We sell football gifts and small flying toys from our own web shop, and want a mini toy quadcopter in the shape of a football boot.
It goes to children by parcel post, and every toy that arrives broken or soon stops flying comes back to us.

1. Volume: 100,000 a year.
2. It must read as a boot from all sides, with a toe, an instep and a high ankle.
3. Size: at most 130 x 130 mm over the turning rotors and 60 mm high.
4. Mass: at most 60 g ready to fly.
5. Flight: 0.11 h of hover on one charge. With our 10 g rolling cage fitted, full throttle on a fresh cell lifts at least 1.25 times the total weight.
6. The cage turns freely on two 2.0 mm axle ends that face each other across the craft, midway between front and rear rotors and 14 mm above the floor it stands on. Each enters about 3 mm; the faces they enter are 37.2 mm apart.
7. Supply: one 3.7 V lithium polymer cell, taken out to charge on our USB charger, which has a two-pole BT2.0 connector. The cell is reached only with a tool, and no fastener can get lost (EN IEC 62115).
8. It flies with our 2.4 GHz handset at 50 m. The motors stop on lost signal or a blocked rotor.
9. It survives 10 N upward at any one landing point, 20 N sideways at the top of the ankle, and, on each cage pivot, 10 N upward and 40 N inward along the axle.
10. Buyers replace propellers by hand, pushing with up to 30 N. The right place for each must be plain to see. Blades bend rather than splinter.
11. A child switches it on and off on the craft, without turning it over, with at most 4 N.
12. Lights show from front and back in a dim room.
13. Nothing rattles or works loose in the post.
14. Use is indoors and dry.

The maker is a general toy factory with moulding, die casting, stamping, blow moulding, printing, sewing, foam cutting and board assembly, and the usual suppliers of motors, cells, springs and hardware.

## Design

## What 60 g and 130 mm leave for the rotors

At the mass limit with the cage, 1.25 x (60 + 10) g = 87.5 g of lift, or 22 g a rotor. A 7 x 20 mm brushed coreless motor turning a 46 mm propeller gives about that at 32,000 rpm, an estimate to be tested.

The propeller needs 0.9 mN m there. The motor gives 0.72 mN m per ampere, so 1.4 A makes 1.0 mN m, enough with bearing friction. The propeller sits directly on the shaft, and the motor's own two bronze bushes carry it. How many flights its brushes last is to be tested, as worn motors would bring toys back.

Without rotor guards I estimate the craft at 49 g, and adding up the pieces gives nearer 53 g. The guards add 3.6 g, so the lift margin uses 57 g.

## A boot between four discs

The rotors stand on a rectangle of 68 x 72 mm, so the discs cover 68 + 46 = 114 by 72 + 46 = 118 mm. The body is 72 x 27.4 mm with half-round ends. The discs reach inward to 13 mm from the centreline, but only beside the toe and heel, where the body curves away. The tightest gap from a blade tip to the body is about 1.7 mm, at the heel.

| Choice | Taken | Alternative | Why it loses |
|---|---|---|---|
| Motor | 7 x 20 mm, 3.4 g | 8.5 x 20 mm | By can area 5.0 g each; four add 6.5 g and go 3.1 g over the limit |
| Rotor guard | Arc round each rotor, 1.2 x 4 mm, open toward the body | Full ring round each rotor, 1.5 x 5 mm | Four weigh 4.9 g, and 1 mm of air plus the ring needs 2.5 mm where the heel leaves 1.7 |
| Airframe | Upper and lower halves | Left and right halves | The motor bores would lie across the mould's draw, with a side core for each |
| Cell | Flat in the sole | Upright in the ankle | The cell is 43 mm long; the ankle has 27 mm of height inside |
| Switch | Tongue cut in the toe | Separate button cap | One more loose piece to rattle |

With the cage off, bare blades can cut a child, so the upper frame carries an arc round each rotor, 1 mm from the blade tips. It runs through 312 degrees and opens only toward the body. Four struts from the motor pod and a leg on the arm hold it. The leg fills the space between arc and arm, so the mould needs no slide there. Leg and struts still need draft. Fingers can still reach the blades from above and below; what a strike does there is to be tested.

## Hollow arms that also hold the motors

The frames meet at z = 16 mm, measured from the feet. Each arm is 6.6 mm wide and 7.8 mm high, and carries the motor leads inside.

The upper half does most of the work. It is an inverted U, 6 mm high with 1.15 mm walls, and its section modulus is about 17 mm³. A 10 N landing acts 28 mm from the arm's root: 10 x 28 / 17 = 16 MPa, against about 40 MPa for ABS at yield.

Each 7.0 mm can goes into a 7.1 mm bore and flattens four ribs that stand on a 6.8 mm circle. A lip above takes the thrust. Open windows in both halves cool the can. They run out at the pod's ends, so the moulds need no slides for them.

A 30 N push on a propeller would put 30 x 28 / 17 = 49 MPa into an unsupported arm, which is too much. The lower cup therefore has a ledge 0.2 mm under the motor and a foot on the floor. If the can slips, the push goes straight into the table. The craft must stand on its feet for this job.

A hook on each cup snaps 0.4 mm over a bridge on the upper pod, and a screw in each arm closes the seam.

## A cell that comes out, a screw that does not

A 500 mAh cell at 80% use and 0.9 A a motor gives 0.4 / 3.6 = 0.11 h. That current hovers about 49 g; at 57 g the time is 0.11 x 49 / 57 = 0.095 h. Its centre lies 2.5 mm forward, against the weight of the tall heel. Two foam pads on the hatch press it against two roofs, so it cannot rattle or touch the motor sockets.

The hatch hooks in at the front. An M2 screw with a 1.45 mm waist holds the heel end; its thread is too large for the hatch's 1.8 mm hole, so it stays there. The cell's socket hangs on a 40 mm pigtail and comes out of the sole, where fingers can grip both halves.

## Toe switch, lights and cage pivots

The toe button hangs on a neck 1.5 mm wide, thinned to 0.45 mm. At the full 1 mm wall it would be (1 / 0.45)³ = 11 times stiffer. It presses a 2.6 N switch on the board.

Two opal bands close the gap between the frames at toe and heel, with four LEDs behind them. A ledge on each also supports an end of the board.

Acetal bushes take the cage's axles in 2.2 mm blind bores, so an axle cannot reach the cell.

## One board, and what a blocked rotor does

One 66 x 22 mm board hangs under the deck with controller, inertial sensor, barometer and receiver. The aerial is 30 mm of wire, about a quarter wave at 2.4 GHz.

A blocked motor draws 3.7 V / 0.86 ohm = 4.3 A, inside its 9 A plug. The controller stops all four motors when one takes over 2.5 A for 0.1 s. A second limit, lower at part throttle, works from 30% duty upward.

When a motor stays under 30% for 1 s, the controller stops all four as well. On a full cell that duty turns a rotor at about 52% of hover speed and lifts 0.52² = 0.27 of 57 g, so it cuts no flight short. Whether it cuts short a slow roll in the cage is to be tested. A winding blocked there takes at most 0.3 x 4.9² x 0.86 = 6.2 W and warms by about 33 K in that second.

Two 0.6 mm leads from each motor rise in a duct beside the can and are pinched in a slot and two combs, clear of the seam.

## Pieces and processes

At 100,000 a year every plastic shape earns a mould.

| Piece | Material | Process and what it asks |
|---|---|---|
| Upper and lower frame | ABS | Injection moulding; drafted walls of about 1 mm, windows open along the draw |
| Canopy | ABS | Injection moulding; ankle narrows upward |
| Hatch | ABS | Injection moulding; gate on the hidden tab |
| Light band, 2 | PC | Injection moulding; one shape for both ends |
| Pivot bush, 2 | Acetal | Injection moulding; bore on a core pin |
| Propellers, 2 of each hand | PP | Injection moulding; blades thick enough to fill |
| Flight board | FR4 | Etched, four layers |
| Barometer foam; cell pad, 2 | Foam | Die cutting |

Bought: motors, cell, switch, connectors, aerial wire, nine 1.4 x 5 screws, the captive screw and its brass insert.

## Building it upside down

1. Screw the canopy to the upper frame from below and stick in the barometer foam.
2. Press in the motors, screw down the board, plug in the motors and press their leads into the combs.
3. Press the light bands into the upper frame and the bushes into the lower one, and heat-set the insert there.
4. Snap the frames together and drive four arm screws.
5. Plug in and stow the cell, close the hatch, and press on the propellers.

Pips 0.5 mm high mark the clockwise propellers and the arms that take them, on top of both. They are 2.5 mm wide on the blades and 3 mm on the arms.

## Check against the brief

The model still lacks draft on the guards' legs and struts, and the larger cell with its bay, the taller arms, the spare lift, the motor cut-off and the stop on lost signal below; all of them hold up its release.

| Need | Verdict |
|---|---|
| 1 Volume | Met: moulded or die-cut pieces, an etched board and catalogue parts |
| 2 Boot shape | Met: toe, instep and ankle |
| 3 Size | Met: 114 x 118 x 52.7 mm; 118 x 122 mm over the guards; the limits are 130 x 130 x 60 mm |
| 4 Mass | Not shown: 53 to 57 g as modelled is an estimate, too near 60 g to rely on, so a built craft must be weighed. With the changes, a cell 12 x 0.61 / 0.5 - 12 = 2.6 g heavier would make 56.6 + 2.6 = 59.2 g, which leaves 0.8 g for taller arms and a larger bay; anything beyond that must come off the frames or canopy |
| 5 Hover | Missed by the sum, and to be tested: 0.11 h holds at 49 g and 57 g leaves 0.095 h, with board and lights not counted. At 60 g the motors alone need 0.11 x 3.6 x 60 / 49 / 0.8 = 0.61 Ah, so the cell must grow, and its bay with it into the 4 mm free under the sole |
| 5 Lift with cage | To be tested: 88 / 67 = 1.3, or 88 / 70 = 1.26 at 60 g, less what the guards' struts take from the rotors' wash. At 60 g only 88 - 87.5 = 0.5 g is spare for that, so the struts must get slimmer or the propellers lift more |
| 6 Cage fit | Bores met: 2.2 mm wide, 3.4 mm deep, 37.2 mm over both, 14 mm above the floor and midway between front and rear rotors. To be tested: whether the cage still turns clear of the guards |
| 7 Cell access | Met in layout: the hatch opens only with a screwdriver, and its screw's 2 mm thread cannot drop through the 1.8 mm hole. The cell ends in a two-pole BT2.0 plug, whose gender and polarity must be checked against your charger; the standard is to be tested |
| 8 Radio and motor stop | Missed in two points: stopping relies on firmware alone. A cut-off that needs no firmware must back it up, and its current and time have to be worked out. A stop on lost signal isn't laid down yet and must go into the firmware. The rest is to be tested, with the 1 s limit under 30% duty |
| 9 Landing, 10 N | To be tested: 16 MPa along the arm, but one of its side walls ends where it meets the body, which raises the stress there |
| 9 Ankle, 20 N | To be tested: 20 x 28.2 / 13.7 = 41 N on two screws, both ahead of the ankle, so the rear one takes more |
| 9 Pivot, 10 N upward | To be tested in the frame; the bush itself sees 5 MPa |
| 9 Pivot, 40 N inward | To be tested: 20 N x 3 mm on each 1.1 x 3.4 mm backing rib gives 28 MPa |
| 10 Propeller push, 30 N | Missed if held in the air; on its feet, to be tested, as the shaft pushes on the motor's end cap. Taller upper arms must give over 30 x 28 / 40 = 21 mm³, even where a side wall ends at the body, with a margin to be worked out |
| 10 Right place, soft blades | Place met: pips 2.5 to 3 mm wide stand on top of the clockwise propellers and their arms, as pips underneath would be out of sight while the craft stands. Soft blades are to be tested |
| 11 Switch force | To be tested: about 3 N |
| 12 Lights | To be tested in a dim room |
| 13 Post | To be tested, the thin guards above all |
| 14 Indoors, dry | Met; the open pods keep no water out |

The 1.7 mm tip gap is another weak spot: a bent blade can touch the heel, or the guard 1 mm away. How far blades, arms and guards give has to be worked out before release, and the rotors set further apart in wider guards if they can meet, as smaller propellers would lift too little.

design.py (build123d, millimetres) builds the pieces and their assembly, and ends with product, the parts list, where each made piece names the folder of its shop programs. Its other words: bodies: what moves as one, the first standing still; joins: how the copies of a body hold; joints: a tree, each at 0 in the pose drawn; followers: pushed along until they touch; cables: drawn only; order: each copy with the way it comes from, and how far; show: about six seconds of the product at work; limbs: a latch, tab or flap that bends as part of its piece; yearly: how many are made in a year; spec: the ratings, loads, sizes and flows of such a product; turn: leaves its place by turning; drives: what moves each axis; tools: tool points with their payload; balances: it walks, flies, swims or balances. Part 1 of 2:

FILE: design.py
"""Shoe-shaped toy quadcopter. The toe points to -x, the pod feet stand on z = 0."""
import functools
import math

from build123d import *


# Layout
ROTOR_X, ROTOR_Y = 34, 36
CORNERS = {"front left": (-1, -1), "front right": (-1, 1), "rear right": (1, 1), "rear left": (1, -1)}
BLADE_ANGLES = {"front left": -42, "front right": 52, "rear right": -53, "rear left": 49}
BODY_L, BODY_R = 72, 13.7
END_X = BODY_L / 2 - BODY_R  # centres of the round toe and heel
SOLE, ARM_BOTTOM, SEAM, BAND_TOP, ARM_TOP, DECK = 4, 14.2, 16, 20.8, 22, 23.5
WALL, ARM_WALL, RIB, DRAFT = 1, 1.15, 1.1, 1
PLAY = 0.15

# Arms and waist
ARM_W, WAIST, WAIST_R = 6.6, 16.3, 9
ARM_ROOT_X = 16.5  # where the light bands end
SHOULDER_Z, SHOULDER_ANGLE = 20.9, 34
RAMP_Y = (16.3, 17.3)  # the ramp from the deck down to the arm tops
DIMPLE, DIMPLE_R = (15.5, 17.9), 1.5  # a shallow round dent on the rear right arm
SKIRT_X, SKIRT_R, POCKET_X, POCKET_Y = 9, 0.8, -14.6, -16
COMBS_IN, COMB_T, LEAD_SLOT = (15, 23), 1.2, 1.15  # ribs in each upper arm that pinch its two leads
PIP_D, PIP_H, PIP_IN = 3, 0.5, 11  # a pip on top of each A blade, and on top of each arm that takes an A propeller
SOLE_KNEE, SOLE_FOOT_R = (13.55, 9.3), 11.5

# Motor pods, in their own frame: +x points away from the body
POD_R, POD_TOP, POD_HOLE = 5, 26.9, 4.6
POD_SIDE = [(POD_R, SEAM), (4.8, 21), (4.45, 26.2)]
CUP_SIDE = [(POD_R, SEAM), (4.7, 8.5), (3.85, 1.3)]
CUP_FOOT_R, CUP_FLOOR, CUP_WELL_R = 2.4, 1.7, 2.9
WINDOW_W, WINDOW_R = 3.1, 3.3
POD_WINDOW_Z, CUP_WINDOW_Z, WINDOW_TURNS = 20, 9.6, (-90, 0, 90)
HOOD_W, HOOD_R, HOOD_TOP, HOOD_FOOT = 6, 6.2, 18.8, 15.3
TONGUE_W, NOTCH_H = 3.3, 1.6
TONGUE_T, TONGUE_ROOT, TONGUE_SLIT, TONGUE_PLAY, BARB = 1, 14.4, 1, 0.1, 0.5  # the cup's snap hook behind the hood
BARB_ROOM = 0.2  # between the barb and the hood's bridge, with the seam shut
DUCT_STEPS = [(6.4, 3.6, 6.4), (5.2, 3.3, 2.5)]  # reach, width, lower end
DUCT_W, FUNNEL_W = 1.7, 3.4
GUARD_R, GUARD_T, GUARD_Z = 24, 1.2, (28.5, 32.5)  # an arc round each propeller, 1 mm from its blade tips
GUARD_ENDS, GUARD_LEG = ((-30, 2.6), (-30, -28)), (-30, 4.5)  # on rays from the motor through the arc's two ends, and through the far side of its leg

# Canopy: horizontal sections of the vamp (z, toe x, half width, length of the toe's curve)
VAMP = [(22.5, -36.03, 13.73, 13.7), (25, -35.9, 13.6, 13.6), (27.5, -35.5, 13.35, 13.4), (30, -34.5, 12.7, 13),
        (32.3, -32.5, 11.3, 12.3), (34.1, -29.4, 9.2, 11.5), (35.3, -25.4, 6.8, 10), (35.95, -21, 4.4, 8), (36.22, -17, 2.3, 6), (36.3, -13, 0.4, 4)]
VAMP_TAIL = [(8, 1), (12, 0.993), (16, 0.97), (20, 0.9)]  # x and share of the width, inside the ankle
ANKLE_TOP, COLLAR_W, COLLAR_DEPTH, INSTEP_R = 52.7, 1.35, 0.9, 3
# and of the ankle (z, front x, widest x, rear x, half width, fullness in front, fullness behind)
ANKLE = [(22.5, 1, 22.3, 36.03, 13.73, 3.6, 2), (30, 3, 21.7, 35.6, 13.25, 3, 2.1), (37.5, 5, 21, 34.5, 12.35, 2.6, 2.25),
         (45, 6.6, 20.4, 33, 11.25, 2.5, 2.4), (ANKLE_TOP, 8.1, 19.6, 31, 9.8, 2.5, 2.5)]
BUTTON_X, BUTTON_D, BUTTON_DISH, BUTTON_RISE = -28.5, 6.3, 4.8, 0.4
NECK_W, NECK_END = 1.5, -23.4
BAR_X, BAR_W = (-27.6, -25.8), 1  # the low bar in the open side of the button's rim
NECK_T, RELIEF_X, RELIEF_W = 0.45, (-26.2, -22.4), 2.6  # the neck and the wall at both its ends are thinned from inside
STEM_D, STEM_DRAFT = 1.8, 3
SLIT = 0.35
STRIP_X, STRIP_H, STRIP_PROUD = (-10.5, 9), 2, 0.05
NICK_W, NICK_H, NIB_L, NIB_PROUD = 0.6, (0.9, 0.4), 1.4, (0.4, 0.2)  # at the front and the rear end of each strip

# Cage pivots
PIVOT_Z, PIVOT_D, PIVOT_BORE, PIVOT_END = 14, 4.3, 2.2, 18.6
FLANGE, FLANGE_Y, PIVOT_FLOOR, PIVOT_GRIP = 6, 14.1, 1.1, 0.05
PORT_W, PORT_TOP, PORT_HOOD_W, PORT_HOOD_TOP, PORT_HOOD_Y = 5, 17, 7.6, 18.2, 17.1
PORT_CHAMFER, JAMB_H = 1.1, 2
CRADLE_X = 2

# Light bands
BAND_WALL, LUG_TURNS, LUG_TOP, LUG_SLOT = 1.3, (-75, 0, 75), 22.2, 1.08  # each lug is 0.08 tight in its fork

# Propeller, from the hub's lower end: stations of a blade (radius, chord, pitch angle, thickness)
BLADE = [(1, 3.4, 30, 1.2), (2.5, 4.3, 28.5, 1.15), (4, 5.2, 26, 1.1), (6, 6.15, 22.5, 1.05), (8, 6.9, 19.7, 1), (10, 7.4, 17.7, 1),
         (12, 7.75, 16, 0.95), (14, 7.9, 14.5, 0.95), (16, 7.75, 13.2, 0.9), (18, 7.25, 12.2, 0.9), (20, 6.1, 11.3, 0.85),
         (21.3, 4.9, 10.8, 0.8), (22.2, 3.5, 10.5, 0.7), (22.75, 2, 10.3, 0.6), (23, 0.6, 10.2, 0.5)]  # thick enough to fill in PP
BLADE_Z, CONING, CAMBER, BLADE_EDGE = 4, 0.025, 0.025, 0.45
HUB_D, HUB_FOOT_D, HUB_H, HUB_BAND = 4.4, 3.8, 7, (2.4, 5.3)
HUB_VENT, PROP_Z = 0.6, 26.7
HUB_BORE, HUB_LANDS = 1.1, 0.9  # the bore and the circle inside its three flat lands

# Motor, from its front face
MOTOR_D, MOTOR_L, MOTOR_TOP = 7, 20, 25.8
SEAT_D, CRUSH, CRUSH_W, CRUSH_L = 7.1, 0.1, 0.3, 2  # the bore round the can, and the ribs in it that the can flattens
MOTOR_ROOM = 0.2  # between the brush cap and the cup's ledge, so that a long motor lets the seam shut
SHAFT_D, SHAFT_OUT, NOSE_D, NOSE_H = 1, 5, 2.5, 0.5
CAN_WALL, CAP_LIP, CAP_H = 0.3, 0.7, 2
TUBE_END, BUSH_D, BUSH_L, MAGNET_D, COIL_D, COIL_BORE, COMMUTATOR_D = -15, 2, 1.5, 4.9, 6, 5.3, 1.8

# Screws, 1.4 x 5 thread-forming
SCREW_D, SCREW_L, HEAD_D, HEAD_H = 1.4, 5, 2.7, 1.16
PILOT, CLEAR, COUNTERBORE, BOSS_D = 1.1, 1.6, 3.1, 3.2
ARM_SCREW_IN, ARM_SCREW_ASIDE, ARM_SCREW_Z = 19, 0.7, 15.35
CANOPY_SCREWS, TOWER_TOP, TOWER_RIB_H, GUSSET_Z = [(-13, 0), (0, 0)], 29.5, 3, 32
BOARD_SCREWS, BOARD_PINS, PIN_D = [(-20, -7), (-20, 7), (30, 0)], [(19, -8), (19, 8)], 1.3
BOARD_HOLE, ACCESS_D = 1.8, 3  # for the board's own screws, and to reach the canopy's

# Cell, bay and hatch
POUCH_L, CELL_W, CELL_T, CELL_BOARD, CELL_X, CELL_Z = 40, 20, 8, 3, -24, 6.2  # an 802040 pouch, and its protection board beyond it
BAY_GAP, BULKHEADS, BULKHEAD_TOP, STOP_Y, STOP_H = 0.5, (-17, 15.4), 17, (4.5, 7), 5
ROOF_X, ROOF_T = 8, 0.95  # between the cell and the motor sockets
HATCH_T, HATCH_TAB_W, HATCH_TAB_L, HATCH_TAB_T, HATCH_RIB_H = 1.1, 8, 1.8, 1.3, 1.1
LOCK_X, LOCK_SEAT, LOCK_RECESS, LOCK_HOLE, LOCK_BOSS_D = 29.5, 5.1, 3.9, 1.8, 5.4  # the hatch's screw
LOCK_D, LOCK_L, LOCK_HEAD, LOCK_WAIST = 2, 5, (3.5, 1.3), (1.45, 2)  # M2 x 5 captive screw
INSERT_D, INSERT_L = 3, 3  # M2 heat-set insert
PAD, PAD_X, PAD_CORNER = (10, 5, 2), (-16, 9), 1  # squeezed by a third

# Flight board, parts downward: its own +y is the product's -y
BOARD_L, BOARD_W, BOARD_T, BOARD_TOP = 66, 22, 1, 20.5
SWITCH_X, SWITCH_W, SWITCH_H, SWITCH_BODY_H, SWITCH_BUTTON_D, SWITCH_TRAVEL = -27.7, 6, 12, 3.5, 3.5, 0.25  # its long plunger ends just under the toe button
PLUG_W, PLUG_T, PLUG_PITCH, PLUG_PIN, PLUG_PIN_HOLE = 6, 4.2, 2, 1, 1.2  # BT2.0, for the motors and the cell
SOCKET_L, PLUG_IN, PLUG_OUT, PLUG_GRIP = 6, 3.8, 2, 0.04  # a plug is wider than its socket by the last
SOCKET_X, SOCKET_Y, SOCKET_BACK = 11.5, 4.4, 1.2  # the pins of the motor sockets
POWER_X, POWER_Y, POWER_Z, POWER_GRIP_L = 23.6, -4.5, 13.1, 5  # the back of the cell's socket, stowed in the heel, and its plug's grip
BARO, FOAM_D, FOAM_BORE, FOAM_T = (6.8, 0), 10, 4, 3  # on the board's upper side; the foam is squeezed by a third
AERIAL, AERIAL_HOLE, AERIAL_L, AERIAL_D = (19.3, -3.8), 0.7, 30, 0.5
LEAD_D, POWER_LEAD_D = 0.6, 1.2  # AWG 28 and AWG 22, in thin FEP
LEDGE = 1.1  # of each light band, under the board's end

BOARD_FACE = BOARD_TOP - BOARD_T
FLOOR = SOLE + WALL
BAY_Y = CELL_W / 2 + BAY_GAP
CELL_END, CELL_TOP = CELL_X + POUCH_L + CELL_BOARD, CELL_Z + CELL_T
BAY_FRONT, BAY_REAR = CELL_X - BAY_GAP, CELL_END + BAY_GAP
HATCH_TOP, HATCH_FRONT = FLOOR - PLAY, BAY_FRONT - RIB + PLAY
LOCK_FACE = LOCK_SEAT + WALL  # where the hatch bears on its boss
INSERT_TOP = LOCK_FACE + WALL + INSERT_L
BARB_Z = HOOD_TOP + BARB_ROOM
LUG_FACE = BODY_R - WALL - 0.1
LEAD_ASIDE = ARM_WALL + LEAD_SLOT / 2 - ARM_W / 2
SPIN = {corner: -sx * sy for corner, (sx, sy) in CORNERS.items()}  # 1 is anticlockwise, seen from above
PODS = {name: Location((sx * ROTOR_X, sy * ROTOR_Y, 0), (0, 0, math.degrees(math.atan2(sy, sx)))) for name, (sx, sy) in CORNERS.items()}
UP = (Align.CENTER, Align.CENTER, Align.MIN)
DOWN = (Align.CENTER, Align.CENTER, Align.MAX)


def on_arm(corner, inward, aside, z):
    """A point on an arm: inward from its motor, and aside toward the toe or heel."""
    (sx, sy), k = CORNERS[corner], math.sqrt(0.5)
    return sx * (ROTOR_X - k * inward + k * aside), sy * (ROTOR_Y - k * inward - k * aside), z


ARM_SCREWS = [on_arm(corner, ARM_SCREW_IN, ARM_SCREW_ASIDE, 0)[:2] for corner in CORNERS]
LUGS = [Pos(END_X, 0, 0) * Rot(0, 0, turn) for turn in LUG_TURNS]


def level(z):
    return Plane.XY.offset(z)


def block(x0, x1, y0, y1, z0, z1, draft=DRAFT):
    """A block that narrows from z0 toward z1."""
    with BuildPart(mode=Mode.PRIVATE) as piece:
        with BuildSketch(level(z0)):
            with Locations(((x0 + x1) / 2, (y0 + y1) / 2)):
                Rectangle(abs(x1 - x0), abs(y1 - y0))
        extrude(amount=z1 - z0, taper=draft)
    return piece.part


def post(x, y, d, z0, z1, draft=DRAFT):
    """A round boss that narrows from z0 toward z1."""
    height = abs(z1 - z0)
    return Solid.make_cone(d / 2, d / 2 - height * math.tan(math.radians(draft)), height, Plane((x, y, z0), z_dir=(0, 0, z1 - z0)))


def pilot_hole(x, y, z, depth):
    """For a thread-forming screw that enters from below at z, with a lead-in."""
    return post(x, y, PILOT + 0.05, z, z + depth, 0.6) + post(x, y, SCREW_D + 0.2, z, z + 0.4, 40)


def tube(outer, bore, z0, z1):
    with BuildPart() as piece:
        with BuildSketch(level(z0)):
            Circle(outer / 2)
            Circle(bore / 2, mode=Mode.SUBTRACT)
        extrude(amount=z1 - z0)
    return piece.part


# ---------------------------------------------------------------- frames
def cross_plan(inset=0):
    """The waist and four arms, seen from above."""
    half, k = ARM_W / 2 - inset, math.sqrt(2)
    skew, root = ROTOR_Y - ROTOR_X, ARM_ROOT_X - inset
    quarter = [(WAIST - inset - skew - half * k, WAIST - inset), on_arm("rear right", 0, -half, 0)[:2],
               on_arm("rear right", 0, half, 0)[:2], (root, root + skew - half * k)]
    side = quarter + [(x, -y) for x, y in reversed(quarter)]
    with BuildSketch(mode=Mode.PRIVATE) as plan:
        Polygon(*reversed(side + [(-x, -y) for x, y in side]), align=None)
        fillet([v for v in plan.vertices() if abs(abs(v.Y) - WAIST + inset) < 1e-6], WAIST_R + inset)
    return plan.sketch


def drafted_cross(inset, *levels):
    """The cross through levels of (z, the angle at which its sides lean in on the way there)."""
    plans, last = [], levels[0][0]
    for z, angle in levels:
        inset, last = inset + abs(z - last) * math.tan(math.radians(angle)), z
        plans.append(cross_plan(inset).face().moved(Pos(0, 0, z)))
    with BuildPart(mode=Mode.PRIVATE) as cross:
        loft(plans, ruled=True)
    return cross.part


@functools.cache
def upper_cross(inset=0):
    """The chamfered upper arms and the shoulders between them."""
    knee, ramp = SHOULDER_Z - inset / 3, [y - inset / 2 for y in RAMP_Y]
    with BuildPart(mode=Mode.PRIVATE) as cross:
        add(drafted_cross(inset, (SEAM, 0), (knee, DRAFT), (DECK - inset, SHOULDER_ANGLE)))
        with BuildSketch(Plane.YZ):
            Polygon((ramp[0], DECK - inset), (ramp[1], ARM_TOP - inset), (BODY_L, ARM_TOP - inset), (BODY_L, DECK + 1), (ramp[0], DECK + 1), align=None)
            mirror(about=Plane.YZ)
        extrude(amount=BODY_L, both=True, mode=Mode.SUBTRACT)
    return cross.part


@functools.cache
def upper_pod():
    with BuildPart(mode=Mode.PRIVATE) as pod:
        with BuildSketch(Plane.XZ):
            with BuildLine():
                ThreePointArc(*POD_SIDE)
                Polyline(POD_SIDE[-1], (POD_HOLE / 2, POD_TOP), (0, POD_TOP), (0, SEAM), POD_SIDE[0])
            make_face()
        revolve(axis=Axis.Z)
        fillet([e for e in pod.edges() if abs(e.center().Z - POD_SIDE[-1][1]) < 1e-3], 0.4)
        with BuildSketch(level(SEAM)) as hood:  # the hood, on whose bridge the cup's tongue catches
            Circle(HOOD_R)
            Rectangle(HOOD_R + 1, HOOD_W, align=(Align.MIN, Align.CENTER), mode=Mode.INTERSECT)
        extrude(amount=HOOD_TOP - SEAM, taper=DRAFT)
        fillet([e for e in pod.edges() if abs(e.center().Z - HOOD_TOP) < 1e-3 and math.hypot(e.center().X, e.center().Y) > POD_R + 0.2], 0.5)
        with BuildSketch(level(SEAM)):  # its two legs reach down past the seam
            add(hood.sketch_local)
            Circle(POD_R + TONGUE_PLAY, mode=Mode.SUBTRACT)
            Rectangle(4 * HOOD_R, TONGUE_W + 2 * PLAY, mode=Mode.SUBTRACT)
        extrude(amount=HOOD_FOOT - SEAM)
    return pod.part


def crush_ribs(z, way):
    """Four ribs between a pod's windows, from the end of the motor's seat at z to a lead-in."""
    crest, back = MOTOR_D / 2 - CRUSH, SEAT_D / 2 + 0.15
    with BuildPart(mode=Mode.PRIVATE) as ribs:
        with BuildSketch(*[Plane.XZ.rotated((0, 0, turn)) for turn in range(45, 360, 90)]):
            Polygon(*[(crest, z), (back, z), (back, z + way * (CRUSH_L + 0.9)), (crest, z + way * CRUSH_L)][::way], align=None)
        extrude(amount=CRUSH_W / 2, both=True)
    return ribs.part


@functools.cache
def upper_pod_room():
    """The motor's seat, the way for the cup's tongue under and behind the hood's bridge, and the slot that pinches the leads."""
    seat, half = SEAT_D / 2, TONGUE_W / 2 + PLAY
    with BuildPart(mode=Mode.PRIVATE) as way:
        add(block(0, HOOD_R + 1, -half, half, SEAM, POD_WINDOW_Z + PLAY))
        with Locations((0, 0, SEAM + NOTCH_H)):
            bridge = tube(4 * HOOD_R, 2 * (POD_R + TONGUE_PLAY), 0, POD_TOP)
            add(bridge.chamfer(0.2, None, bridge.edges().group_by(Axis.Z)[0]), mode=Mode.SUBTRACT)
    with BuildPart(mode=Mode.PRIVATE) as room:
        with BuildSketch(Plane.XZ):
            Polygon((0, SEAM), (seat + 0.35, SEAM), (seat + 0.1, SEAM + 0.4), (seat, MOTOR_TOP), (0, MOTOR_TOP), align=None)
        revolve(axis=Axis.Z)
        add(crush_ribs(MOTOR_TOP, -1), mode=Mode.SUBTRACT)
        add(way.part)
        add(block(-POD_R - 1, 0, -LEAD_SLOT / 2, LEAD_SLOT / 2, SEAM, SEAM + 3, 0.6))
        add(block(-POD_R - 1, 0, -LEAD_SLOT, LEAD_SLOT, SEAM, SEAM + 0.8, 40))
    return room.part


@functools.cache
def upper_room():
    """The hollow under the deck and in the upper arms."""
    with BuildPart(mode=Mode.PRIVATE) as room:
        add(upper_cross(ARM_WALL))
        with Locations(*PODS.values()):
            add(post(0, 0, 2 * POD_R + 0.2, DECK, SEAM), mode=Mode.SUBTRACT)
        with BuildSketch(level(SEAM)):
            SlotOverall(BODY_L - 2 * WALL + 0.2, 2 * (BODY_R - WALL) + 0.2)
        extrude(amount=DECK - WALL - SEAM, taper=DRAFT)
        with Locations(*PODS.values()):
            add(upper_pod_room())
    return room.part


def window_cutter(z0, z1):
    """A pod window, open toward z0 so that it leaves the mould without a slide."""
    with BuildPart(mode=Mode.PRIVATE) as cutter:
        add(block(0, HOOD_R + 1, -WINDOW_W / 2 - 0.1, WINDOW_W / 2 + 0.1, z0, z1))
        with Locations((0, 0, min(z0, z1))):
            Cylinder(WINDOW_R, abs(z1 - z0), align=UP, mode=Mode.SUBTRACT)
    return cutter.part


def rotor_guards():
    """An arc round each rotor, open only toward the body, on four struts from the pod and a leg on the arm."""
    (low, high), middle = GUARD_Z, GUARD_R + GUARD_T / 2
    with BuildPart(mode=Mode.PRIVATE) as strut:  # between the pod's windows, and below the blades
        with BuildSketch(Plane.XZ):
            Polygon((POD_R - 0.8, SEAM), (POD_R, SEAM), (middle, low - 1.5), (middle, low + 0.5), (POD_R - 0.8, SEAM + 3), align=None)
        extrude(amount=WALL / 2, both=True)
    with BuildPart(mode=Mode.PRIVATE) as guard:
        with BuildSketch(level(low)):
            Circle(GUARD_R + GUARD_T)
            Circle(GUARD_R, mode=Mode.SUBTRACT)
            Polygon((0, 0), *GUARD_ENDS, align=None, mode=Mode.SUBTRACT)
        extrude(amount=high - low, taper=0.6)
        with BuildSketch(level(SEAM)):  # the leg fills all the room between arc and arm
            Circle(GUARD_R + GUARD_T)
            Circle(GUARD_R, mode=Mode.SUBTRACT)
            Polygon((0, 0), GUARD_LEG, GUARD_ENDS[0], align=None, mode=Mode.INTERSECT)
        extrude(amount=low - SEAM)
        with PolarLocations(0, 4, start_angle=45):
            add(strut.part)
    with BuildPart(mode=Mode.PRIVATE) as guards:
        add(PODS["rear right"] * guard.part)
        mirror(about=Plane.XZ)
        mirror(about=Plane.YZ)
    return guards.part


def make_upper_frame():
    with BuildPart() as frame:
        with BuildSketch(level(BAND_TOP)):  # rim and deck
            SlotOverall(BODY_L, 2 * BODY_R)
        extrude(amount=DECK - BAND_TOP, taper=0.6)
        add(upper_cross())
        with Locations(*PODS.values()):
            add(upper_pod())
        add(rotor_guards())
        with BuildSketch(Plane.XZ):  # hoods over the cage pivots
            with Locations((0, SEAM)):
                hood = Rectangle(PORT_HOOD_W, PORT_HOOD_TOP - SEAM, align=(Align.CENTER, Align.MIN))
            chamfer(hood.vertices().group_by(Axis.Y)[-1], PORT_CHAMFER)
        extrude(amount=PORT_HOOD_Y, both=True)
        add(upper_room(), mode=Mode.SUBTRACT)
        add(block(-PORT_W / 2, PORT_W / 2, -PIVOT_END, PIVOT_END, SEAM, PORT_TOP), mode=Mode.SUBTRACT)

        with Locations(*[pod * Rot(0, 0, turn) for pod in PODS.values() for turn in WINDOW_TURNS]):
            add(window_cutter(POD_TOP + 0.1, POD_WINDOW_Z), mode=Mode.SUBTRACT)
        with Locations(*[pod * Pos(0, 0, MOTOR_TOP) for pod in PODS.values()]):
            Cylinder(POD_HOLE / 2, 2, align=UP, mode=Mode.SUBTRACT)

        with Locations((*DIMPLE, ARM_TOP + DIMPLE_R - 0.2)):
            Sphere(DIMPLE_R, rotation=(90, 0, 0), mode=Mode.SUBTRACT)
        add([post(*on_arm(corner, PIP_IN, 0, 0)[:2], PIP_D, ARM_TOP, ARM_TOP + PIP_H, 25) for corner in CORNERS if SPIN[corner] < 0])

        with BuildSketch(level(DECK)):  # lip that locates the canopy
            SlotOverall(BODY_L - 2 * WALL - 0.4, 2 * (BODY_R - WALL) - 0.4)
            SlotOverall(BODY_L - 4 * WALL - 0.4, 2 * (BODY_R - 2 * WALL) - 0.4, mode=Mode.SUBTRACT)
        extrude(amount=1)
        with BuildSketch(level(DECK)):  # windows for the switch and the aerial
            with Locations((SWITCH_X, 0)):
                RectangleRounded(SWITCH_W + 1.4, SWITCH_W + 1.4, 1)
            with Locations((19.5, 0)):
                RectangleRounded(14, 11, 2)
            with Locations((-6.5, -7), (-6.5, 7)):
                RectangleRounded(9, 5, 2)
        extrude(amount=-WALL, mode=Mode.SUBTRACT)

        for x, y in CANOPY_SCREWS:  # towers under the canopy's bosses, each on a rib across the deck
            add(block(x - RIB / 2, x + RIB / 2, 1.8 * WALL - BODY_R, BODY_R - 1.8 * WALL, DECK, DECK + TOWER_RIB_H))
            add(post(x, y, COUNTERBORE + 2 * WALL + 0.2, DECK, TOWER_TOP))
            add(post(x, y, COUNTERBORE + 0.2, DECK - WALL, TOWER_TOP - WALL), mode=Mode.SUBTRACT)
        with Locations(*[(x, y, TOWER_TOP) for x, y in CANOPY_SCREWS]):
            Hole(CLEAR / 2, WALL + 0.1)
        for x, y in BOARD_SCREWS:
            add([post(x, y, BOSS_D, DECK - WALL, BOARD_TOP), post(x, y, BOSS_D, DECK, BOARD_FACE + SCREW_L + 0.5)])
            add(pilot_hole(x, y, BOARD_TOP, SCREW_L), mode=Mode.SUBTRACT)
        for x, y in BOARD_PINS:
            add([post(x, y, 2.4, DECK - WALL, BOARD_TOP), post(x, y, PIN_D + 0.04, BOARD_TOP, BOARD_FACE), post(x, y, PIN_D, BOARD_FACE, BOARD_FACE - 0.5, 25)])
        for x, y in ARM_SCREWS:
            add(post(x, y, BOSS_D + 0.2, ARM_TOP - WALL, SEAM))
            add(pilot_hole(x, y, SEAM, ARM_SCREW_Z + SCREW_L + 0.6 - SEAM), mode=Mode.SUBTRACT)
        for sx, sy in CORNERS.values():  # ribs that hold the pivot bushes down and back the tops of their flanges
            x0, x1 = sx * CRADLE_X - RIB / 2, sx * CRADLE_X + RIB / 2
            rib = block(x0, x1, sy * (FLANGE_Y - 1), sy * WAIST, DECK - WALL, PIVOT_Z + FLANGE / 2 + PLAY, 0.6)
            back = block(x0, x1, sy * (BOARD_W / 2 + 0.6), sy * FLANGE_Y, DECK - WALL, SEAM + PLAY, 0.6)
            add([rib & upper_cross(WALL / 2), back.chamfer(0.3, None, back.edges().group_by(Axis.Z)[0].filter_by(Axis.X))])
        for corner, (sx, sy) in CORNERS.items():  # the combs, which leave a slot along the arm's inner wall
            near, far = (-sx * sy * aside for aside in (LEAD_ASIDE + LEAD_SLOT / 2 - 0.05, ARM_W / 2 - ARM_WALL / 2))
            for inward in COMBS_IN:
                comb = block(-inward - COMB_T / 2, -inward + COMB_T / 2, near, far, ARM_TOP - WALL, SEAM + PLAY, 0.6)
                add(PODS[corner] * comb.chamfer(0.5, None, comb.edges().group_by(Axis.Z)[0].filter_by(Axis.X)))
        with Locations(*[Rot(0, 0, turn) * lug for turn in (0, 180) for lug in LUGS]):  # forks that pinch the lugs of the light bands
            add([block(LUG_FACE - BAND_WALL, BODY_R - WALL / 2, side * LUG_SLOT / 2, side * (LUG_SLOT / 2 + WALL), DECK - WALL, BAND_TOP, 0.6) for side in (-1, 1)])
    return frame.part


@functools.cache
def sole(inset=0):
    """The sole with its round toe and heel."""
    with BuildSketch(mode=Mode.PRIVATE) as half:
        Polygon((0, SOLE + inset), (SOLE_FOOT_R - 0.7 * inset, SOLE + inset), (SOLE_KNEE[0] - inset, SOLE_KNEE[1]), (BODY_R - inset, SEAM), (0, SEAM), align=None)
        outer = half.vertices().sort_by(Axis.X)
        fillet(outer[2], 1.3 - inset)
        fillet(outer[3], 16 - inset)
    with BuildPart(mode=Mode.PRIVATE) as body:
        with BuildSketch(Plane.YZ):
            add(half.sketch)
        extrude(amount=END_X)
        with BuildSketch(Plane.YZ.offset(END_X)):
            add(half.sketch)
        revolve(axis=Axis((END_X, 0, 0), (0, 0, -1)), revolution_arc=90)
        mirror(about=Plane.XZ)
        mirror(about=Plane.YZ)
    return body.part


@functools.cache
def lower_body(inset=0):
    """Sole, lower arms, the skirts on both flanks and the pocket on the left one."""
    cross = drafted_cross(inset, (SEAM, 0), (SOLE + inset, DRAFT))
    with BuildPart(mode=Mode.PRIVATE) as skirts:
        add(block(-SKIRT_X - 0.2 + inset, SKIRT_X + 0.2 - inset, -BODY_L, BODY_L, SEAM, 0))
        add(cross, mode=Mode.INTERSECT)
        if not inset:
            fillet([e for e in skirts.edges() if SOLE + 1 < e.center().Z < SEAM - 1 and abs(e.center().X) > SKIRT_X - 0.2], SKIRT_R)
    with BuildPart(mode=Mode.PRIVATE) as body:
        add(cross)
        split(bisect_by=level(ARM_BOTTOM + inset), keep=Keep.TOP)
        add(skirts.part)
        add(block(POCKET_X - 0.2 + inset, 0, POCKET_Y - 0.1 + inset, 0, SEAM, SOLE + inset))
        if not inset:
            fillet(body.edges().group_by(Axis.Z)[0], 0.6)
        add(sole(inset))
    return body.part


@functools.cache
def cup():
    """The lower half of a pod, with its stepped duct for the leads."""
    with BuildPart(mode=Mode.PRIVATE) as piece:
        with BuildSketch(Plane.XZ):
            with BuildLine():
                ThreePointArc(*CUP_SIDE)
                RadiusArc(CUP_SIDE[-1], (CUP_FOOT_R, 0), 1.5)
                Polyline((CUP_FOOT_R, 0), (0, 0), (0, SEAM), CUP_SIDE[0])
            make_face()
        revolve(axis=Axis.Z)
        for reach, width, z in DUCT_STEPS:
            step = block(-reach - 0.1, 0, -width / 2 - 0.1, width / 2 + 0.1, SEAM, z)
            add(step.fillet(0.5, [e for e in step.edges() if e.center().Z < SEAM - 1 and e.center().X < -1]))
    return piece.part


@functools.cache
def cup_room():
    r, ledge = SEAT_D / 2, MOTOR_TOP - MOTOR_L - MOTOR_ROOM
    with BuildPart(mode=Mode.PRIVATE) as well:
        add(post(0, 0, MOTOR_D - 0.1, ledge, CUP_FLOOR, 0.6))
        add(block(-r - 1, r + 1, -WINDOW_W / 2, WINDOW_W / 2, ledge, CUP_FLOOR).moved(Pos(r + 1, 0, 0)) +
            block(-WINDOW_W / 2, WINDOW_W / 2, -r - 1, r + 1, ledge, CUP_FLOOR), mode=Mode.INTERSECT)
    with BuildPart(mode=Mode.PRIVATE) as room:
        with BuildSketch(Plane.XZ):
            Polygon((0, CUP_FLOOR), (CUP_WELL_R - 0.1, CUP_FLOOR), (CUP_WELL_R, ledge), (r, ledge), (r + 0.1, SEAM - 0.4), (r + 0.35, SEAM), (0, SEAM), align=None)
        revolve(axis=Axis.Z)
        add(crush_ribs(ledge, 1), mode=Mode.SUBTRACT)
        add(well.part)
        for k, (reach, _, z) in enumerate(DUCT_STEPS):
            add(block(-reach + WALL - 0.15, 0, -DUCT_W / 2 - 0.1 * (1 - k), DUCT_W / 2 + 0.1 * (1 - k), SEAM, z + WALL, 0.6))
        add(block(-DUCT_STEPS[0][0], 0, -FUNNEL_W / 2, FUNNEL_W / 2, SEAM, ARM_BOTTOM + 0.2, 27))  # gathers the leads as the frames close
        add(block(0, HOOD_R, -TONGUE_W / 2 - TONGUE_SLIT, TONGUE_W / 2 + TONGUE_SLIT, SEAM, TONGUE_ROOT) - tongue_root())
    return room.part


def tongue_root():
    """What stays of the cup's wall between the two slits that free its tongue."""
    return block(0, HOOD_R + 1, -TONGUE_W / 2, TONGUE_W / 2, SEAM, TONGUE_ROOT, 0) & tube(4 * HOOD_R, 2 * (POD_R - TONGUE_T), TONGUE_ROOT, SEAM)


def tongue():
    """Rises behind the hood's bridge and snaps over it."""
    back = POD_R - TONGUE_T
    with BuildPart(mode=Mode.PRIVATE) as hook:
        with BuildSketch(Plane.XZ):
            Polygon((back, SEAM), (POD_R, SEAM), (POD_R + 0.04, BARB_Z), (POD_R + BARB, BARB_Z), (POD_R + BARB, BARB_Z + 0.25),
                    (POD_R, POD_WINDOW_Z), (back + 0.05, POD_WINDOW_Z), align=None)
        revolve(axis=Axis.Z)
        add(block(0, HOOD_R, -TONGUE_W / 2, TONGUE_W / 2, SEAM, POD_TOP), mode=Mode.INTERSECT)
    return hook.part


@functools.cache
def lower_room():
    with BuildPart(mode=Mode.PRIVATE) as room:
        add(lower_body(WALL))
        with Locations(*PODS.values()):
            Cylinder(POD_R, SEAM, align=UP, mode=Mode.SUBTRACT)
            add(cup_room())
    return room.part


def hatch_plan(inset=0):
    """The opening in the sole: the cell's bay, and the heel behind it, where its plug is stowed."""
    with BuildSketch(mode=Mode.PRIVATE) as plan:
        SlotOverall(2 * (END_X + BAY_Y - inset), 2 * (BAY_Y - inset))
        with Locations((HATCH_FRONT + inset, 0)):
            Rectangle(BODY_L, BODY_L, align=(Align.MIN, Align.CENTER), mode=Mode.INTERSECT)
        fillet(plan.vertices().group_by(Axis.X)[0], 1 - inset)
    return plan.sketch


@functools.cache
def lock_boss():
    """The boss for the hatch's screw on two webs from the heel, down to the floor."""
    with BuildPart(mode=Mode.PRIVATE) as boss:
        add(post(LOCK_X, 0, LOCK_BOSS_D + 0.1, FLOOR, INSERT_TOP, 0.6))
        for side in (-1, 1):
            add(block(LOCK_X, BODY_L, side * (LOCK_BOSS_D / 2 - RIB - 0.2), side * (LOCK_BOSS_D / 2 - 0.2), FLOOR, INSERT_TOP, 0.6))
        add(sole(WALL / 2), mode=Mode.INTERSECT)
    return boss.part


def under_lock_boss():
    """The room that the hatch's tail takes from the boss."""
    with BuildPart(mode=Mode.PRIVATE) as room:
        with BuildSketch(level(FLOOR)):
            add(hatch_plan())
        extrude(amount=LOCK_FACE - FLOOR)
        add(block(LOCK_X - LOCK_BOSS_D, BODY_L, -LOCK_BOSS_D, LOCK_BOSS_D, FLOOR, INSERT_TOP, 3), mode=Mode.INTERSECT)
    return room.part


def bulkhead(x):
    return block(x - RIB / 2 - 0.05, x + RIB / 2 + 0.05, -WAIST, WAIST, FLOOR, BULKHEAD_TOP, 0.6)


def doorway(x):
    """The arch in a bulkhead that the cell lies in."""
    return bulkhead(x) & block(x - 2, x + 2, -BAY_Y, BAY_Y, FLOOR, CELL_TOP, 0.6)


def bay_end(x, z):
    """The bay up to z, from a bulkhead to the edge of its roof."""
    return block(x, math.copysign(ROOF_X, x), -BAY_Y, BAY_Y, FLOOR, z, 0.6)


def pivot_notches():
    """Open-topped seats in both skirts, into which the barrels of the pivot bushes are pressed."""
    r, neck = (PIVOT_D - PIVOT_GRIP) / 2, PIVOT_Z + 0.7
    with BuildPart(mode=Mode.PRIVATE) as notches:
        with BuildSketch(Plane.XZ.offset(FLANGE_Y + 0.5)):
            with Locations((0, PIVOT_Z)):
                Circle(r)
            Polygon((-r, PIVOT_Z), (r, PIVOT_Z), (r, neck), (PORT_W / 2, SEAM), (-PORT_W / 2, SEAM), (-r, neck), align=None)
        extrude(amount=3)
        mirror(about=Plane.XZ)
    return notches.part


def make_lower_frame():
    with BuildPart() as frame:
        add(lower_body())
        with Locations(*PODS.values()):
            add(cup())
        with BuildPart(mode=Mode.PRIVATE) as jambs:  # the jambs of the pivot hoods run out below the seam
            with BuildSketch(Plane.YZ.offset(PORT_W / 2 + 0.05)):
                Polygon((WAIST - WALL / 2, SEAM), (WAIST - WALL / 2, SEAM - JAMB_H), (WAIST + 0.1, SEAM - JAMB_H), (PORT_HOOD_Y, SEAM), align=None)
            extrude(amount=(PORT_HOOD_W - PORT_W) / 2 - 0.05, dir=(1, 0, 0))
            mirror(about=Plane.YZ)
            mirror(about=Plane.XZ)
        add(jambs.part)
        add(lower_room(), mode=Mode.SUBTRACT)
        with Locations(*PODS.values()):
            add(tongue())
        with Locations(*[pod * Rot(0, 0, turn) for pod in PODS.values() for turn in WINDOW_TURNS]):
            add(window_cutter(-0.1, CUP_WINDOW_Z), mode=Mode.SUBTRACT)

        with BuildSketch(level(SOLE)):  # the cell goes in from below
            add(hatch_plan())
        extrude(amount=WALL, mode=Mode.SUBTRACT)
        ribs = [bulkhead(x) - doorway(x) for x in BULKHEADS]
        for side in (-1, 1):  # stops for the cell's ends, 44 apart, and for the hatch
            ribs += [block(x, x + RIB, side * y, side * WAIST, FLOOR, FLOOR + STOP_H) for x, y in zip((BAY_FRONT - RIB, BAY_REAR), STOP_Y)]
        inside = sole(WALL / 2) + block(-END_X, END_X, -BAY_Y - 1.5, BAY_Y + 1.5, SEAM, BULKHEAD_TOP + 1)
        add([rib & inside for rib in ribs])
        add([bay_end(x, CELL_TOP + ROOF_T).split(level(CELL_TOP)) for x in BULKHEADS])  # two roofs keep the motor sockets off the cell
        add(lock_boss() - under_lock_boss())
        with Locations((LOCK_X, 0, INSERT_TOP)):  # the insert is set from inside, so the screw draws it onto a shoulder
            add(post(0, 0, INSERT_D, 0, -INSERT_L, 0.6), mode=Mode.SUBTRACT)
            Hole(LOCK_D / 2 + 0.15, INSERT_TOP - FLOOR)

        for sx, sy in CORNERS.values():  # cradles for the flanges of the pivot bushes
            x0, x1 = sx * CRADLE_X - RIB / 2 - 0.05, sx * CRADLE_X + RIB / 2 + 0.05
            add(block(x0, x1, sy * (BAY_Y + 0.1), sy * FLANGE_Y, FLOOR, SEAM, 0.6))
            add(block(x0, x1, sy * (FLANGE_Y - 1), sy * (WAIST - 0.6), FLOOR, PIVOT_Z - FLANGE / 2, 0.6))
        add(pivot_notches(), mode=Mode.SUBTRACT)

        for corner in CORNERS:  # screw seats in the arms
            with Locations(Location(on_arm(corner, ARM_SCREW_IN, 0, ARM_BOTTOM + 0.5), PODS[corner].orientation)):
                Box(COUNTERBORE + 2 * WALL, ARM_W - WALL, SEAM - ARM_BOTTOM - 0.5, align=UP)
        with Locations(*[Plane((x, y, ARM_BOTTOM), z_dir=(0, 0, -1)) for x, y in ARM_SCREWS]):
            CounterBoreHole(CLEAR / 2, COUNTERBORE / 2, ARM_SCREW_Z - ARM_BOTTOM, SEAM - ARM_BOTTOM)
    return frame.part


def make_hatch():
    """Hooks in at the front and is screwed shut at the heel. The screw's waist stays in its hole, so that turning it out lifts the hatch."""
    with BuildPart() as hatch:
        with BuildSketch(level(HATCH_TOP)):
            add(hatch_plan(PLAY))
        extrude(amount=-HATCH_T)
        with BuildSketch(Plane.XZ):  # the tab hooks over the sole's floor
            tip, edge = HATCH_FRONT - HATCH_TAB_L, HATCH_FRONT + PLAY
            Polygon((tip, FLOOR + 0.3), (tip + 0.6, FLOOR), (edge, FLOOR), (edge, HATCH_TOP), (BAY_FRONT, HATCH_TOP), (BAY_FRONT, FLOOR + HATCH_TAB_T), (tip, FLOOR + HATCH_TAB_T), align=None)
        extrude(amount=HATCH_TAB_W / 2, both=True)
        with BuildSketch(level(HATCH_TOP)):  # two ribs keep it flat under the pads
            with Locations((BAY_FRONT, (HATCH_TAB_W - WALL) / 2), (BAY_FRONT, (WALL - HATCH_TAB_W) / 2)):
                Rectangle(BAY_REAR + RIB - BAY_FRONT, WALL, align=(Align.MIN, Align.CENTER))
        extrude(amount=HATCH_RIB_H)
        add(post(LOCK_X, 0, LOCK_RECESS + 2 * WALL, HATCH_TOP, LOCK_FACE, 5))  # a cup takes the screw's head flush
        with Locations(Plane((LOCK_X, 0, HATCH_TOP - HATCH_T), z_dir=(0, 0, -1))):
            CounterBoreHole(LOCK_HOLE / 2, LOCK_RECESS / 2, LOCK_SEAT - HATCH_TOP + HATCH_T)
    return hatch.part


def make_light_band():
    """One opal band, for heel and toe alike; its lugs stand behind the rims of both frames and are pressed into the upper one's forks."""
    with BuildPart() as band:
        with BuildSketch(level(SEAM)):
            SlotOverall(BODY_L, 2 * BODY_R)
            SlotOverall(BODY_L - 2 * BAND_WALL, 2 * (BODY_R - BAND_WALL), mode=Mode.SUBTRACT)
            with Locations((ARM_ROOT_X + 0.1, 0)):
                Rectangle(BODY_L, BODY_L, align=(Align.MIN, Align.CENTER), mode=Mode.INTERSECT)
        extrude(amount=BAND_TOP - SEAM, taper=0.6)
        foot = (LUG_FACE - BAND_WALL, LUG_FACE, -BAND_WALL / 2, BAND_WALL / 2, SEAM)
        lug = block(*foot, LUG_TOP, 0.6)
        with Locations(*LUGS):
            add([lug.chamfer(0.3, None, lug.edges().group_by(Axis.Z)[-1]), block(*foot, SEAM - 1, 5)])
        add(block(BOARD_L / 2 - LEDGE, BODY_L / 2 - BAND_WALL / 2, -BAND_WALL, BAND_WALL, SEAM, BOARD_FACE, 0.6))  # carries the board under a finger on the button
    return band.part


def make_pivot_bush():
    """Takes the 2 mm axle of the rolling cage in a blind bore, whose floor keeps it off the cell; its axis is z."""
    length = PIVOT_END - FLANGE_Y
    with BuildPart() as bush:
        Box(FLANGE, FLANGE, WALL, align=UP)
        chamfer(bush.edges().filter_by(Axis.Z), 0.4)
        add(post(0, 0, PIVOT_D + 0.04, WALL, length, 0.6))
        fillet(bush.edges().group_by(Axis.Z)[-1], 0.45)
        with Locations((0, 0, length)):
            Hole(PIVOT_BORE / 2, length - PIVOT_FLOOR)
        chamfer(bush.edges().filter_by(GeomType.CIRCLE).group_by(Axis.Z)[-1].sort_by(SortBy.RADIUS)[0], 0.15)
    return bush.part


# ---------------------------------------------------------------- canopy
def vamp_section(z, toe, half, curve):
    side = [(toe + curve * (1 - math.cos(k * math.pi / 12)), half * math.sin(k * math.pi / 12)) for k in range(6)]
    side += [(toe + curve + (4 - toe - curve) * k / 6, half) for k in range(7)] + [(x, half * share) for x, share in VAMP_TAIL]
    points = [Vector(x, -y, z) for x, y in side[:0:-1]] + [Vector(x, y, z) for x, y in side]
    return Face(Wire([Edge.make_spline(points, parameters=list(range(len(points)))), Edge.make_line(points[-1], points[0])]))


def ankle_section(z, front, widest, rear, half, full_front, full_rear, inset=0):
    points = []
    for k in range(32):
        c, s = math.cos(k * math.pi / 16), math.sin(k * math.pi / 16)
        full, length = (full_rear, rear - widest) if c > 0 else (full_front, widest - front)
        r = (abs(c) ** full + abs(s) ** full) ** (-1 / full)
        points.append(Vector(widest + (length - inset) * r * c, (half - inset) * r * s, z))
    return Face(Wire([Edge.make_spline(points, periodic=True, parameters=list(range(33)))]))


@functools.cache
def vamp(inset=0):
    sections = []
    for k, (z, toe, half, curve) in enumerate(VAMP):
        below, above = VAMP[max(k - 1, 0)], VAMP[min(k + 1, len(VAMP) - 1)]
        lean = math.atan2(below[2] - above[2], above[0] - below[0]) if k else 0
        sections.append(vamp_section(z - inset * math.sin(lean), toe + inset * math.cos(lean), half - inset * math.cos(lean), curve - inset * math.cos(lean)))
    with BuildPart(mode=Mode.PRIVATE) as body:
        loft(sections)
    return body.part


@functools.cache
def shoe(inset=0):
    """Vamp and ankle as one body, reaching 1 below the deck."""
    with BuildPart(mode=Mode.PRIVATE) as ankle:
        loft([ankle_section(*row, inset) for row in ANKLE])
        if inset:
            split(bisect_by=level(ANKLE_TOP - COLLAR_DEPTH - inset), keep=Keep.BOTTOM)
    with BuildPart(mode=Mode.PRIVATE) as body:
        add([vamp(inset), ankle.part])
        crease = [e for e in body.edges() if 0 < e.center().X < 19 and DECK < e.center().Z < VAMP[-1][0] + 1 and e.bounding_box().size.X < 16]
        fillet(crease, INSTEP_R)
    return body.part


def button_outline(grow):
    with BuildSketch(mode=Mode.PRIVATE) as outline:
        with Locations((BUTTON_X, 0)):
            Circle(BUTTON_D / 2 + grow)
            Rectangle(NECK_END - BUTTON_X, NECK_W + 2 * grow, align=(Align.MIN, Align.CENTER))
    return outline.sketch


def strip_nicks():
    """Nicks in the lower edge, at both ends of each strip."""
    return [block(x - NICK_W / 2, x + NICK_W / 2, side * (BODY_R - 2 * WALL), side * (BODY_R + WALL), DECK, DECK + height, 8) for x, height in zip(STRIP_X, NICK_H) for side in (-1, 1)]


def make_canopy():
    stem_end, crown = BOARD_TOP + SWITCH_H, VAMP[-1][0]
    with BuildPart() as canopy:
        add(shoe())
        fillet(canopy.faces().sort_by(Axis.Z)[-1].edges(), 0.7)
        top = ANKLE[-1]  # the collar round the sunken top
        loft([ankle_section(ANKLE_TOP - COLLAR_DEPTH, *top[1:], COLLAR_W + 0.4), ankle_section(ANKLE_TOP + COLLAR_DEPTH, *top[1:], COLLAR_W - 1)], mode=Mode.SUBTRACT)
        fillet(canopy.faces().filter_by(Plane.XY).sort_by(Axis.Z)[-1].inner_wires()[0].edges(), 0.6)
        fillet(canopy.faces().filter_by(Plane.XY).sort_by(Axis.Z)[-2].edges(), 0.6)
        add(block(*STRIP_X, -BODY_R - STRIP_PROUD, BODY_R + STRIP_PROUD, DECK - 0.5, DECK + STRIP_H))  # a flat strip on each flank
        for x, way, proud in zip(STRIP_X, (-1, 1), NIB_PROUD):  # and a nib beyond each of its ends
            add(block(x + way * NICK_W / 3, x + way * (NICK_W / 3 + NIB_L), -BODY_R - proud, BODY_R + proud, DECK, DECK + WALL, 8))
        with BuildPart(mode=Mode.PRIVATE) as ring:  # the button's raised rim, round a shallow dish and open at the neck
            add(post(BUTTON_X, 0, BUTTON_D + SLIT, TOWER_TOP, crown + 1, 0.1))
            add(vamp().moved(Pos(0, 0, BUTTON_RISE)), mode=Mode.INTERSECT)
            add(post(BUTTON_X, 0, BUTTON_DISH, crown + 1, TOWER_TOP, 2), mode=Mode.SUBTRACT)
            add(block(BUTTON_X, NECK_END, -NECK_W, NECK_W, crown + 1, TOWER_TOP, 2), mode=Mode.SUBTRACT)
        add(ring.part)
        add(block(*BAR_X, -BAR_W / 2 - 0.1, BAR_W / 2 + 0.1, TOWER_TOP, crown + 1) & vamp().moved(Pos(0, 0, BUTTON_RISE / 2)))
        add(shoe(WALL), mode=Mode.SUBTRACT)
        split(bisect_by=level(DECK), keep=Keep.TOP)
        add(strip_nicks(), mode=Mode.SUBTRACT)

        with BuildSketch(level(TOWER_TOP)) as slit:  # frees the button on its neck
            add(button_outline(SLIT))
            add(button_outline(0), mode=Mode.SUBTRACT)
            fillet(slit.vertices().group_by(Axis.X)[-1], 0.15)
        extrude(amount=crown - TOWER_TOP + 1, mode=Mode.SUBTRACT)
        with BuildPart(mode=Mode.PRIVATE) as relief:  # so that a finger bends the neck
            with BuildSketch(level(TOWER_TOP)):
                with Locations((sum(RELIEF_X) / 2, 0)):
                    RectangleRounded(RELIEF_X[1] - RELIEF_X[0], RELIEF_W, 0.5)
            extrude(amount=crown - TOWER_TOP)
            add(vamp(NECK_T), mode=Mode.INTERSECT)
        add(relief.part, mode=Mode.SUBTRACT)
        # The stem rests on the switch's plunger, and is short so that friction there has little lever on the neck
        add(post(SWITCH_X, 0, STEM_D, crown, stem_end, STEM_DRAFT) & vamp(WALL / 2))
        for x, y in CANOPY_SCREWS:
            add(post(x, y, BOSS_D + 0.1, crown - WALL / 2, TOWER_TOP))
            add(block(x - RIB / 2, x + RIB / 2, -BODY_R, BODY_R, crown, GUSSET_Z, 0.6) & vamp(WALL / 2))  # spreads a knock on the ankle over the crown
            add(pilot_hole(x, y, TOWER_TOP, crown - WALL - TOWER_TOP - 0.2), mode=Mode.SUBTRACT)
    return canopy.part


# ---------------------------------------------------------------- propellers
def camber_point(radius, pitch, y, lift=0):
    """A point on a blade's mean surface; the leading edge is toward +y."""
    return Vector(radius, y, BLADE_Z + CONING * radius + y * math.tan(math.radians(pitch)) - CAMBER * y * y + lift)


def blade_section(radius, chord, pitch, thickness):
    upper, lower = ([camber_point(radius, pitch, y, side * t / 2) for y, t in ((-chord / 2, BLADE_EDGE), (0, thickness), (chord / 2, BLADE_EDGE))] for side in (1, -1))
    return Face(Wire([Edge.make_spline(upper, parameters=[0, 1, 2]), Edge.make_line(upper[2], lower[2]),
                      Edge.make_spline(lower[::-1], parameters=[0, 1, 2]), Edge.make_line(lower[0], upper[0])]))


def make_propeller_b():
    """Turns anticlockwise, seen from above."""
    with BuildPart() as blade:
        loft([blade_section(*station) for station in BLADE])
    with BuildPart() as propeller:
        with BuildSketch(Plane.XZ):
            with BuildLine():
                Polyline((HUB_VENT / 2, HUB_H), (HUB_VENT / 2, 0), (HUB_FOOT_D / 2, 0), (HUB_FOOT_D / 2 + 0.08, HUB_BAND[0] - 0.6), (HUB_D / 2, HUB_BAND[0]), (HUB_D / 2, HUB_BAND[1]))
                EllipticalCenterArc((HUB_VENT / 2, HUB_BAND[1]), (HUB_D - HUB_VENT) / 2, HUB_H - HUB_BAND[1], start_angle=0, arc_size=90)
            make_face()
        revolve(axis=Axis.Z)
        with PolarLocations(0, 2):
            add(blade.part)
        with BuildSketch():  # the 1 mm motor shaft flattens three lands, and bottoms with the hub 0.4 clear of the motor
            Circle(HUB_BORE / 2)
            RegularPolygon(HUB_LANDS / 2, 3, major_radius=False, mode=Mode.INTERSECT)
        extrude(amount=MOTOR_TOP + SHAFT_OUT - PROP_Z, mode=Mode.SUBTRACT)
        Cone(HUB_LANDS / 2 + 0.35, HUB_LANDS / 2 - 0.05, 0.4, align=UP, mode=Mode.SUBTRACT)
    return propeller.part


def make_propeller_a():
    """Turns clockwise, seen from above."""
    hand_b = make_propeller_b()
    radius, _, pitch, thickness = BLADE[3]
    z = camber_point(radius, pitch, 0).Z
    with BuildPart() as propeller:
        add(mirror(hand_b, about=Plane.XZ, mode=Mode.PRIVATE))
        with PolarLocations(radius, 2):  # the pips that tell it from B
            add(Pos(0, 0, z) * Rot(-pitch, 0, 0) * post(0, 0, PIP_D, 0, thickness / 2 + PIP_H, 25))  # square to the blade
    return propeller.part


# ---------------------------------------------------------------- board and pads
def on_board(x, y):
    """A place of the product on the board, which hangs parts downward."""
    return x, -y


def make_flight_board():
    with BuildPart() as board:
        with BuildSketch():
            SlotOverall(BOARD_L, BOARD_W)
            for places, d in ((BOARD_SCREWS, BOARD_HOLE), (BOARD_PINS, CLEAR), (CANOPY_SCREWS, ACCESS_D)):
                with Locations(*[on_board(x, y) for x, y in places]):
                    Circle(d / 2, mode=Mode.SUBTRACT)
            with GridLocations(2 * SOCKET_X, 2 * SOCKET_Y, 2, 2):
                with GridLocations(PLUG_PITCH, 0, 2, 1):
                    Circle(PLUG_PIN_HOLE / 2, mode=Mode.SUBTRACT)
            with Locations((POWER_X - PLUG_PITCH / 2, 0), (POWER_X + PLUG_PITCH / 2, 0)):
                Circle(PLUG_PIN_HOLE / 2, mode=Mode.SUBTRACT)
            with Locations(on_board(*AERIAL)):
                Circle(AERIAL_HOLE / 2, mode=Mode.SUBTRACT)
        extrude(amount=BOARD_T)
    return board.part


def make_barometer_foam():
    """An open-cell ring round the sensor, stuck under the deck, which roofs it. Air passes through its wall, and no adhesive touches the board."""
    return tube(FOAM_D, FOAM_BORE, 0, FOAM_T)


def make_cell_pad():  # presses the cell up against the roofs of its bay
    length, width, thickness = PAD
    with BuildPart() as pad:
        with BuildSketch():
            RectangleRounded(length, width, PAD_CORNER)
        extrude(amount=thickness)
    return pad.part


# ---------------------------------------------------------------- bought parts
def make_motor_can():
    with BuildPart() as can:
        Cylinder(MOTOR_D / 2, MOTOR_L - CAP_LIP, align=DOWN)
        fillet(can.edges().group_by(Axis.Z)[-1], 0.3)
        with Locations((0, 0, -0.4)):
            Cylinder(MOTOR_D / 2 - CAN_WALL, MOTOR_L, align=DOWN, mode=Mode.SUBTRACT)
        with Locations((0, 0, NOSE_H)):  # the bearing tube
            Cylinder(NOSE_D / 2, NOSE_H - TUBE_END, align=DOWN)
            Hole(BUSH_D / 2)
    return can.part


def make_motor_magnet():
    return tube(MAGNET_D, NOSE_D, TUBE_END, -1.5)


def make_motor_bush():
    return tube(BUSH_D, SHAFT_D + 0.06, 0, BUSH_L)


def make_motor_winding():
    return tube(COIL_D, COIL_BORE, TUBE_END - 1.5, -1)

def make_motor_shaft():
    with BuildPart() as shaft:
        with Locations((0, 0, SHAFT_OUT)):
            Cylinder(SHAFT_D / 2, SHAFT_OUT + MOTOR_L - CAP_LIP - 0.05, align=DOWN)
        chamfer(shaft.edges().filter_by(GeomType.CIRCLE), 0.1)
        with Locations((0, 0, TUBE_END - 0.2)):  # the commutator and its disc, which carries the winding
            Cylinder(COMMUTATOR_D / 2, 3.6, align=DOWN)
        with Locations((0, 0, TUBE_END - 0.5)):
            Cylinder(COIL_BORE / 2, 1, align=DOWN)
    return shaft.part


def make_motor_brush_cap():
    with BuildPart() as cap:
        with Locations((0, 0, -MOTOR_L)):
            Cylinder(MOTOR_D / 2, CAP_LIP, align=UP)
            Cylinder(MOTOR_D / 2 - CAN_WALL, CAP_H + CAP_LIP, align=UP)
        with Locations((0, 0, CAP_LIP - MOTOR_L)):
            Cylinder(MOTOR_D / 2 - 1, CAP_H, align=UP, mode=Mode.SUBTRACT)
        with Locations((0, 0, -MOTOR_L + CAP_H)):  # two brush leaves
            with PolarLocations(COMMUTATOR_D / 2 + 0.1, 2):
                with Locations((0, 1, 0)):
                    Box(0.15, 3, 0.8)
    return cap.part


def make_cell():
    with BuildPart() as cell:
        Box(POUCH_L, CELL_W, CELL_T, align=(Align.MIN, Align.CENTER, Align.MIN))
        fillet(cell.edges().filter_by(Axis.X), 2)
        chamfer(cell.faces().sort_by(Axis.X)[0].edges(), 0.4)
    return cell.part


def make_cell_protection():
    with BuildPart() as tape:
        with Locations((POUCH_L, 0, CELL_T / 2)):
            Box(CELL_BOARD, CELL_W - 1.5, CELL_T - 0.6, align=(Align.MIN, Align.CENTER, Align.CENTER))
        fillet(tape.edges().filter_by(Axis.Y).group_by(Axis.X)[-1], 0.7)
    return tape.part


def socket_shell():
    """The pin half of a BT2.0 pair, from its back along +y."""
    with BuildPart(mode=Mode.PRIVATE) as shell:
        Box(PLUG_W, SOCKET_L, PLUG_T, align=(Align.CENTER, Align.MIN, Align.CENTER))
        with Locations((0, SOCKET_L, 0)):
            Box(PLUG_W - 1, PLUG_IN, PLUG_T - 1, align=(Align.CENTER, Align.MAX, Align.CENTER), mode=Mode.SUBTRACT)
            Box(1.3, PLUG_IN, PLUG_T, align=(Align.CENTER, Align.MAX, Align.MIN), mode=Mode.SUBTRACT)  # keyway
    return shell.part


def plug_body(grip):
    """The other half, where it sits in that shell."""
    with BuildPart(mode=Mode.PRIVATE) as plug:
        with Locations((0, SOCKET_L, 0)):
            Box(PLUG_W - 1 + PLUG_GRIP, PLUG_IN, PLUG_T - 1, align=(Align.CENTER, Align.MAX, Align.CENTER))
            chamfer(plug.edges().group_by(Axis.Y)[0], 0.3)
            Box(1.2, PLUG_IN - 0.5, PLUG_T / 2, align=(Align.CENTER, Align.MAX, Align.MIN))  # key
            Box(PLUG_W, grip, PLUG_T - 0.4, align=(Align.CENTER, Align.MIN, Align.CENTER))
    return plug.part


def make_motor_socket():
    """With its pins bent down into the board."""
    with BuildPart() as socket:
        add(socket_shell())
        with Locations((0, SOCKET_BACK, -PLUG_T / 2)):
            with GridLocations(PLUG_PITCH, 0, 2, 1):
                Cylinder(PLUG_PIN / 2, BOARD_T + 0.8, align=DOWN)
    return socket.part


def make_motor_plug():
    return plug_body(PLUG_OUT)


def make_power_socket():
    """On its pigtail."""
    return socket_shell()


def make_power_plug():
    with BuildPart() as plug:
        add(plug_body(POWER_GRIP_L))
        with Locations((0, SOCKET_L + POWER_GRIP_L, 0)):  # a ridge for the fingers
            Box(PLUG_W, 1, PLUG_T, align=(Align.CENTER, Align.MAX, Align.CENTER))
    return plug.part


def make_aerial():
    with BuildPart() as wire:
        Cylinder(AERIAL_D / 2, AERIAL_L, align=UP)
        Cylinder(AERIAL_HOLE / 2 - 0.02, BOARD_T, align=UP)  # the tinned end, in its solder
    return wire.part


def make_switch_body():
    side = SWITCH_W / 2
    with BuildPart() as body:
        Box(SWITCH_W, SWITCH_W, SWITCH_BODY_H, align=UP)
        with Locations((0, 0, SWITCH_BODY_H)):
            Hole(SWITCH_BUTTON_D / 2 + 0.1, 1.3)
        for x in (-2.25, 2.25):
            with BuildSketch(Plane.YZ.offset(x)):
                Polygon((side, 1), (side + 0.4, 1), (side + 0.4, 0), (side + 1.5, 0), (side + 1.5, 0.3), (side + 0.7, 0.3), (side + 0.7, 1.3), (side, 1.3), align=None)
                mirror(about=Plane.YZ)
            extrude(amount=0.35, both=True)
    return body.part
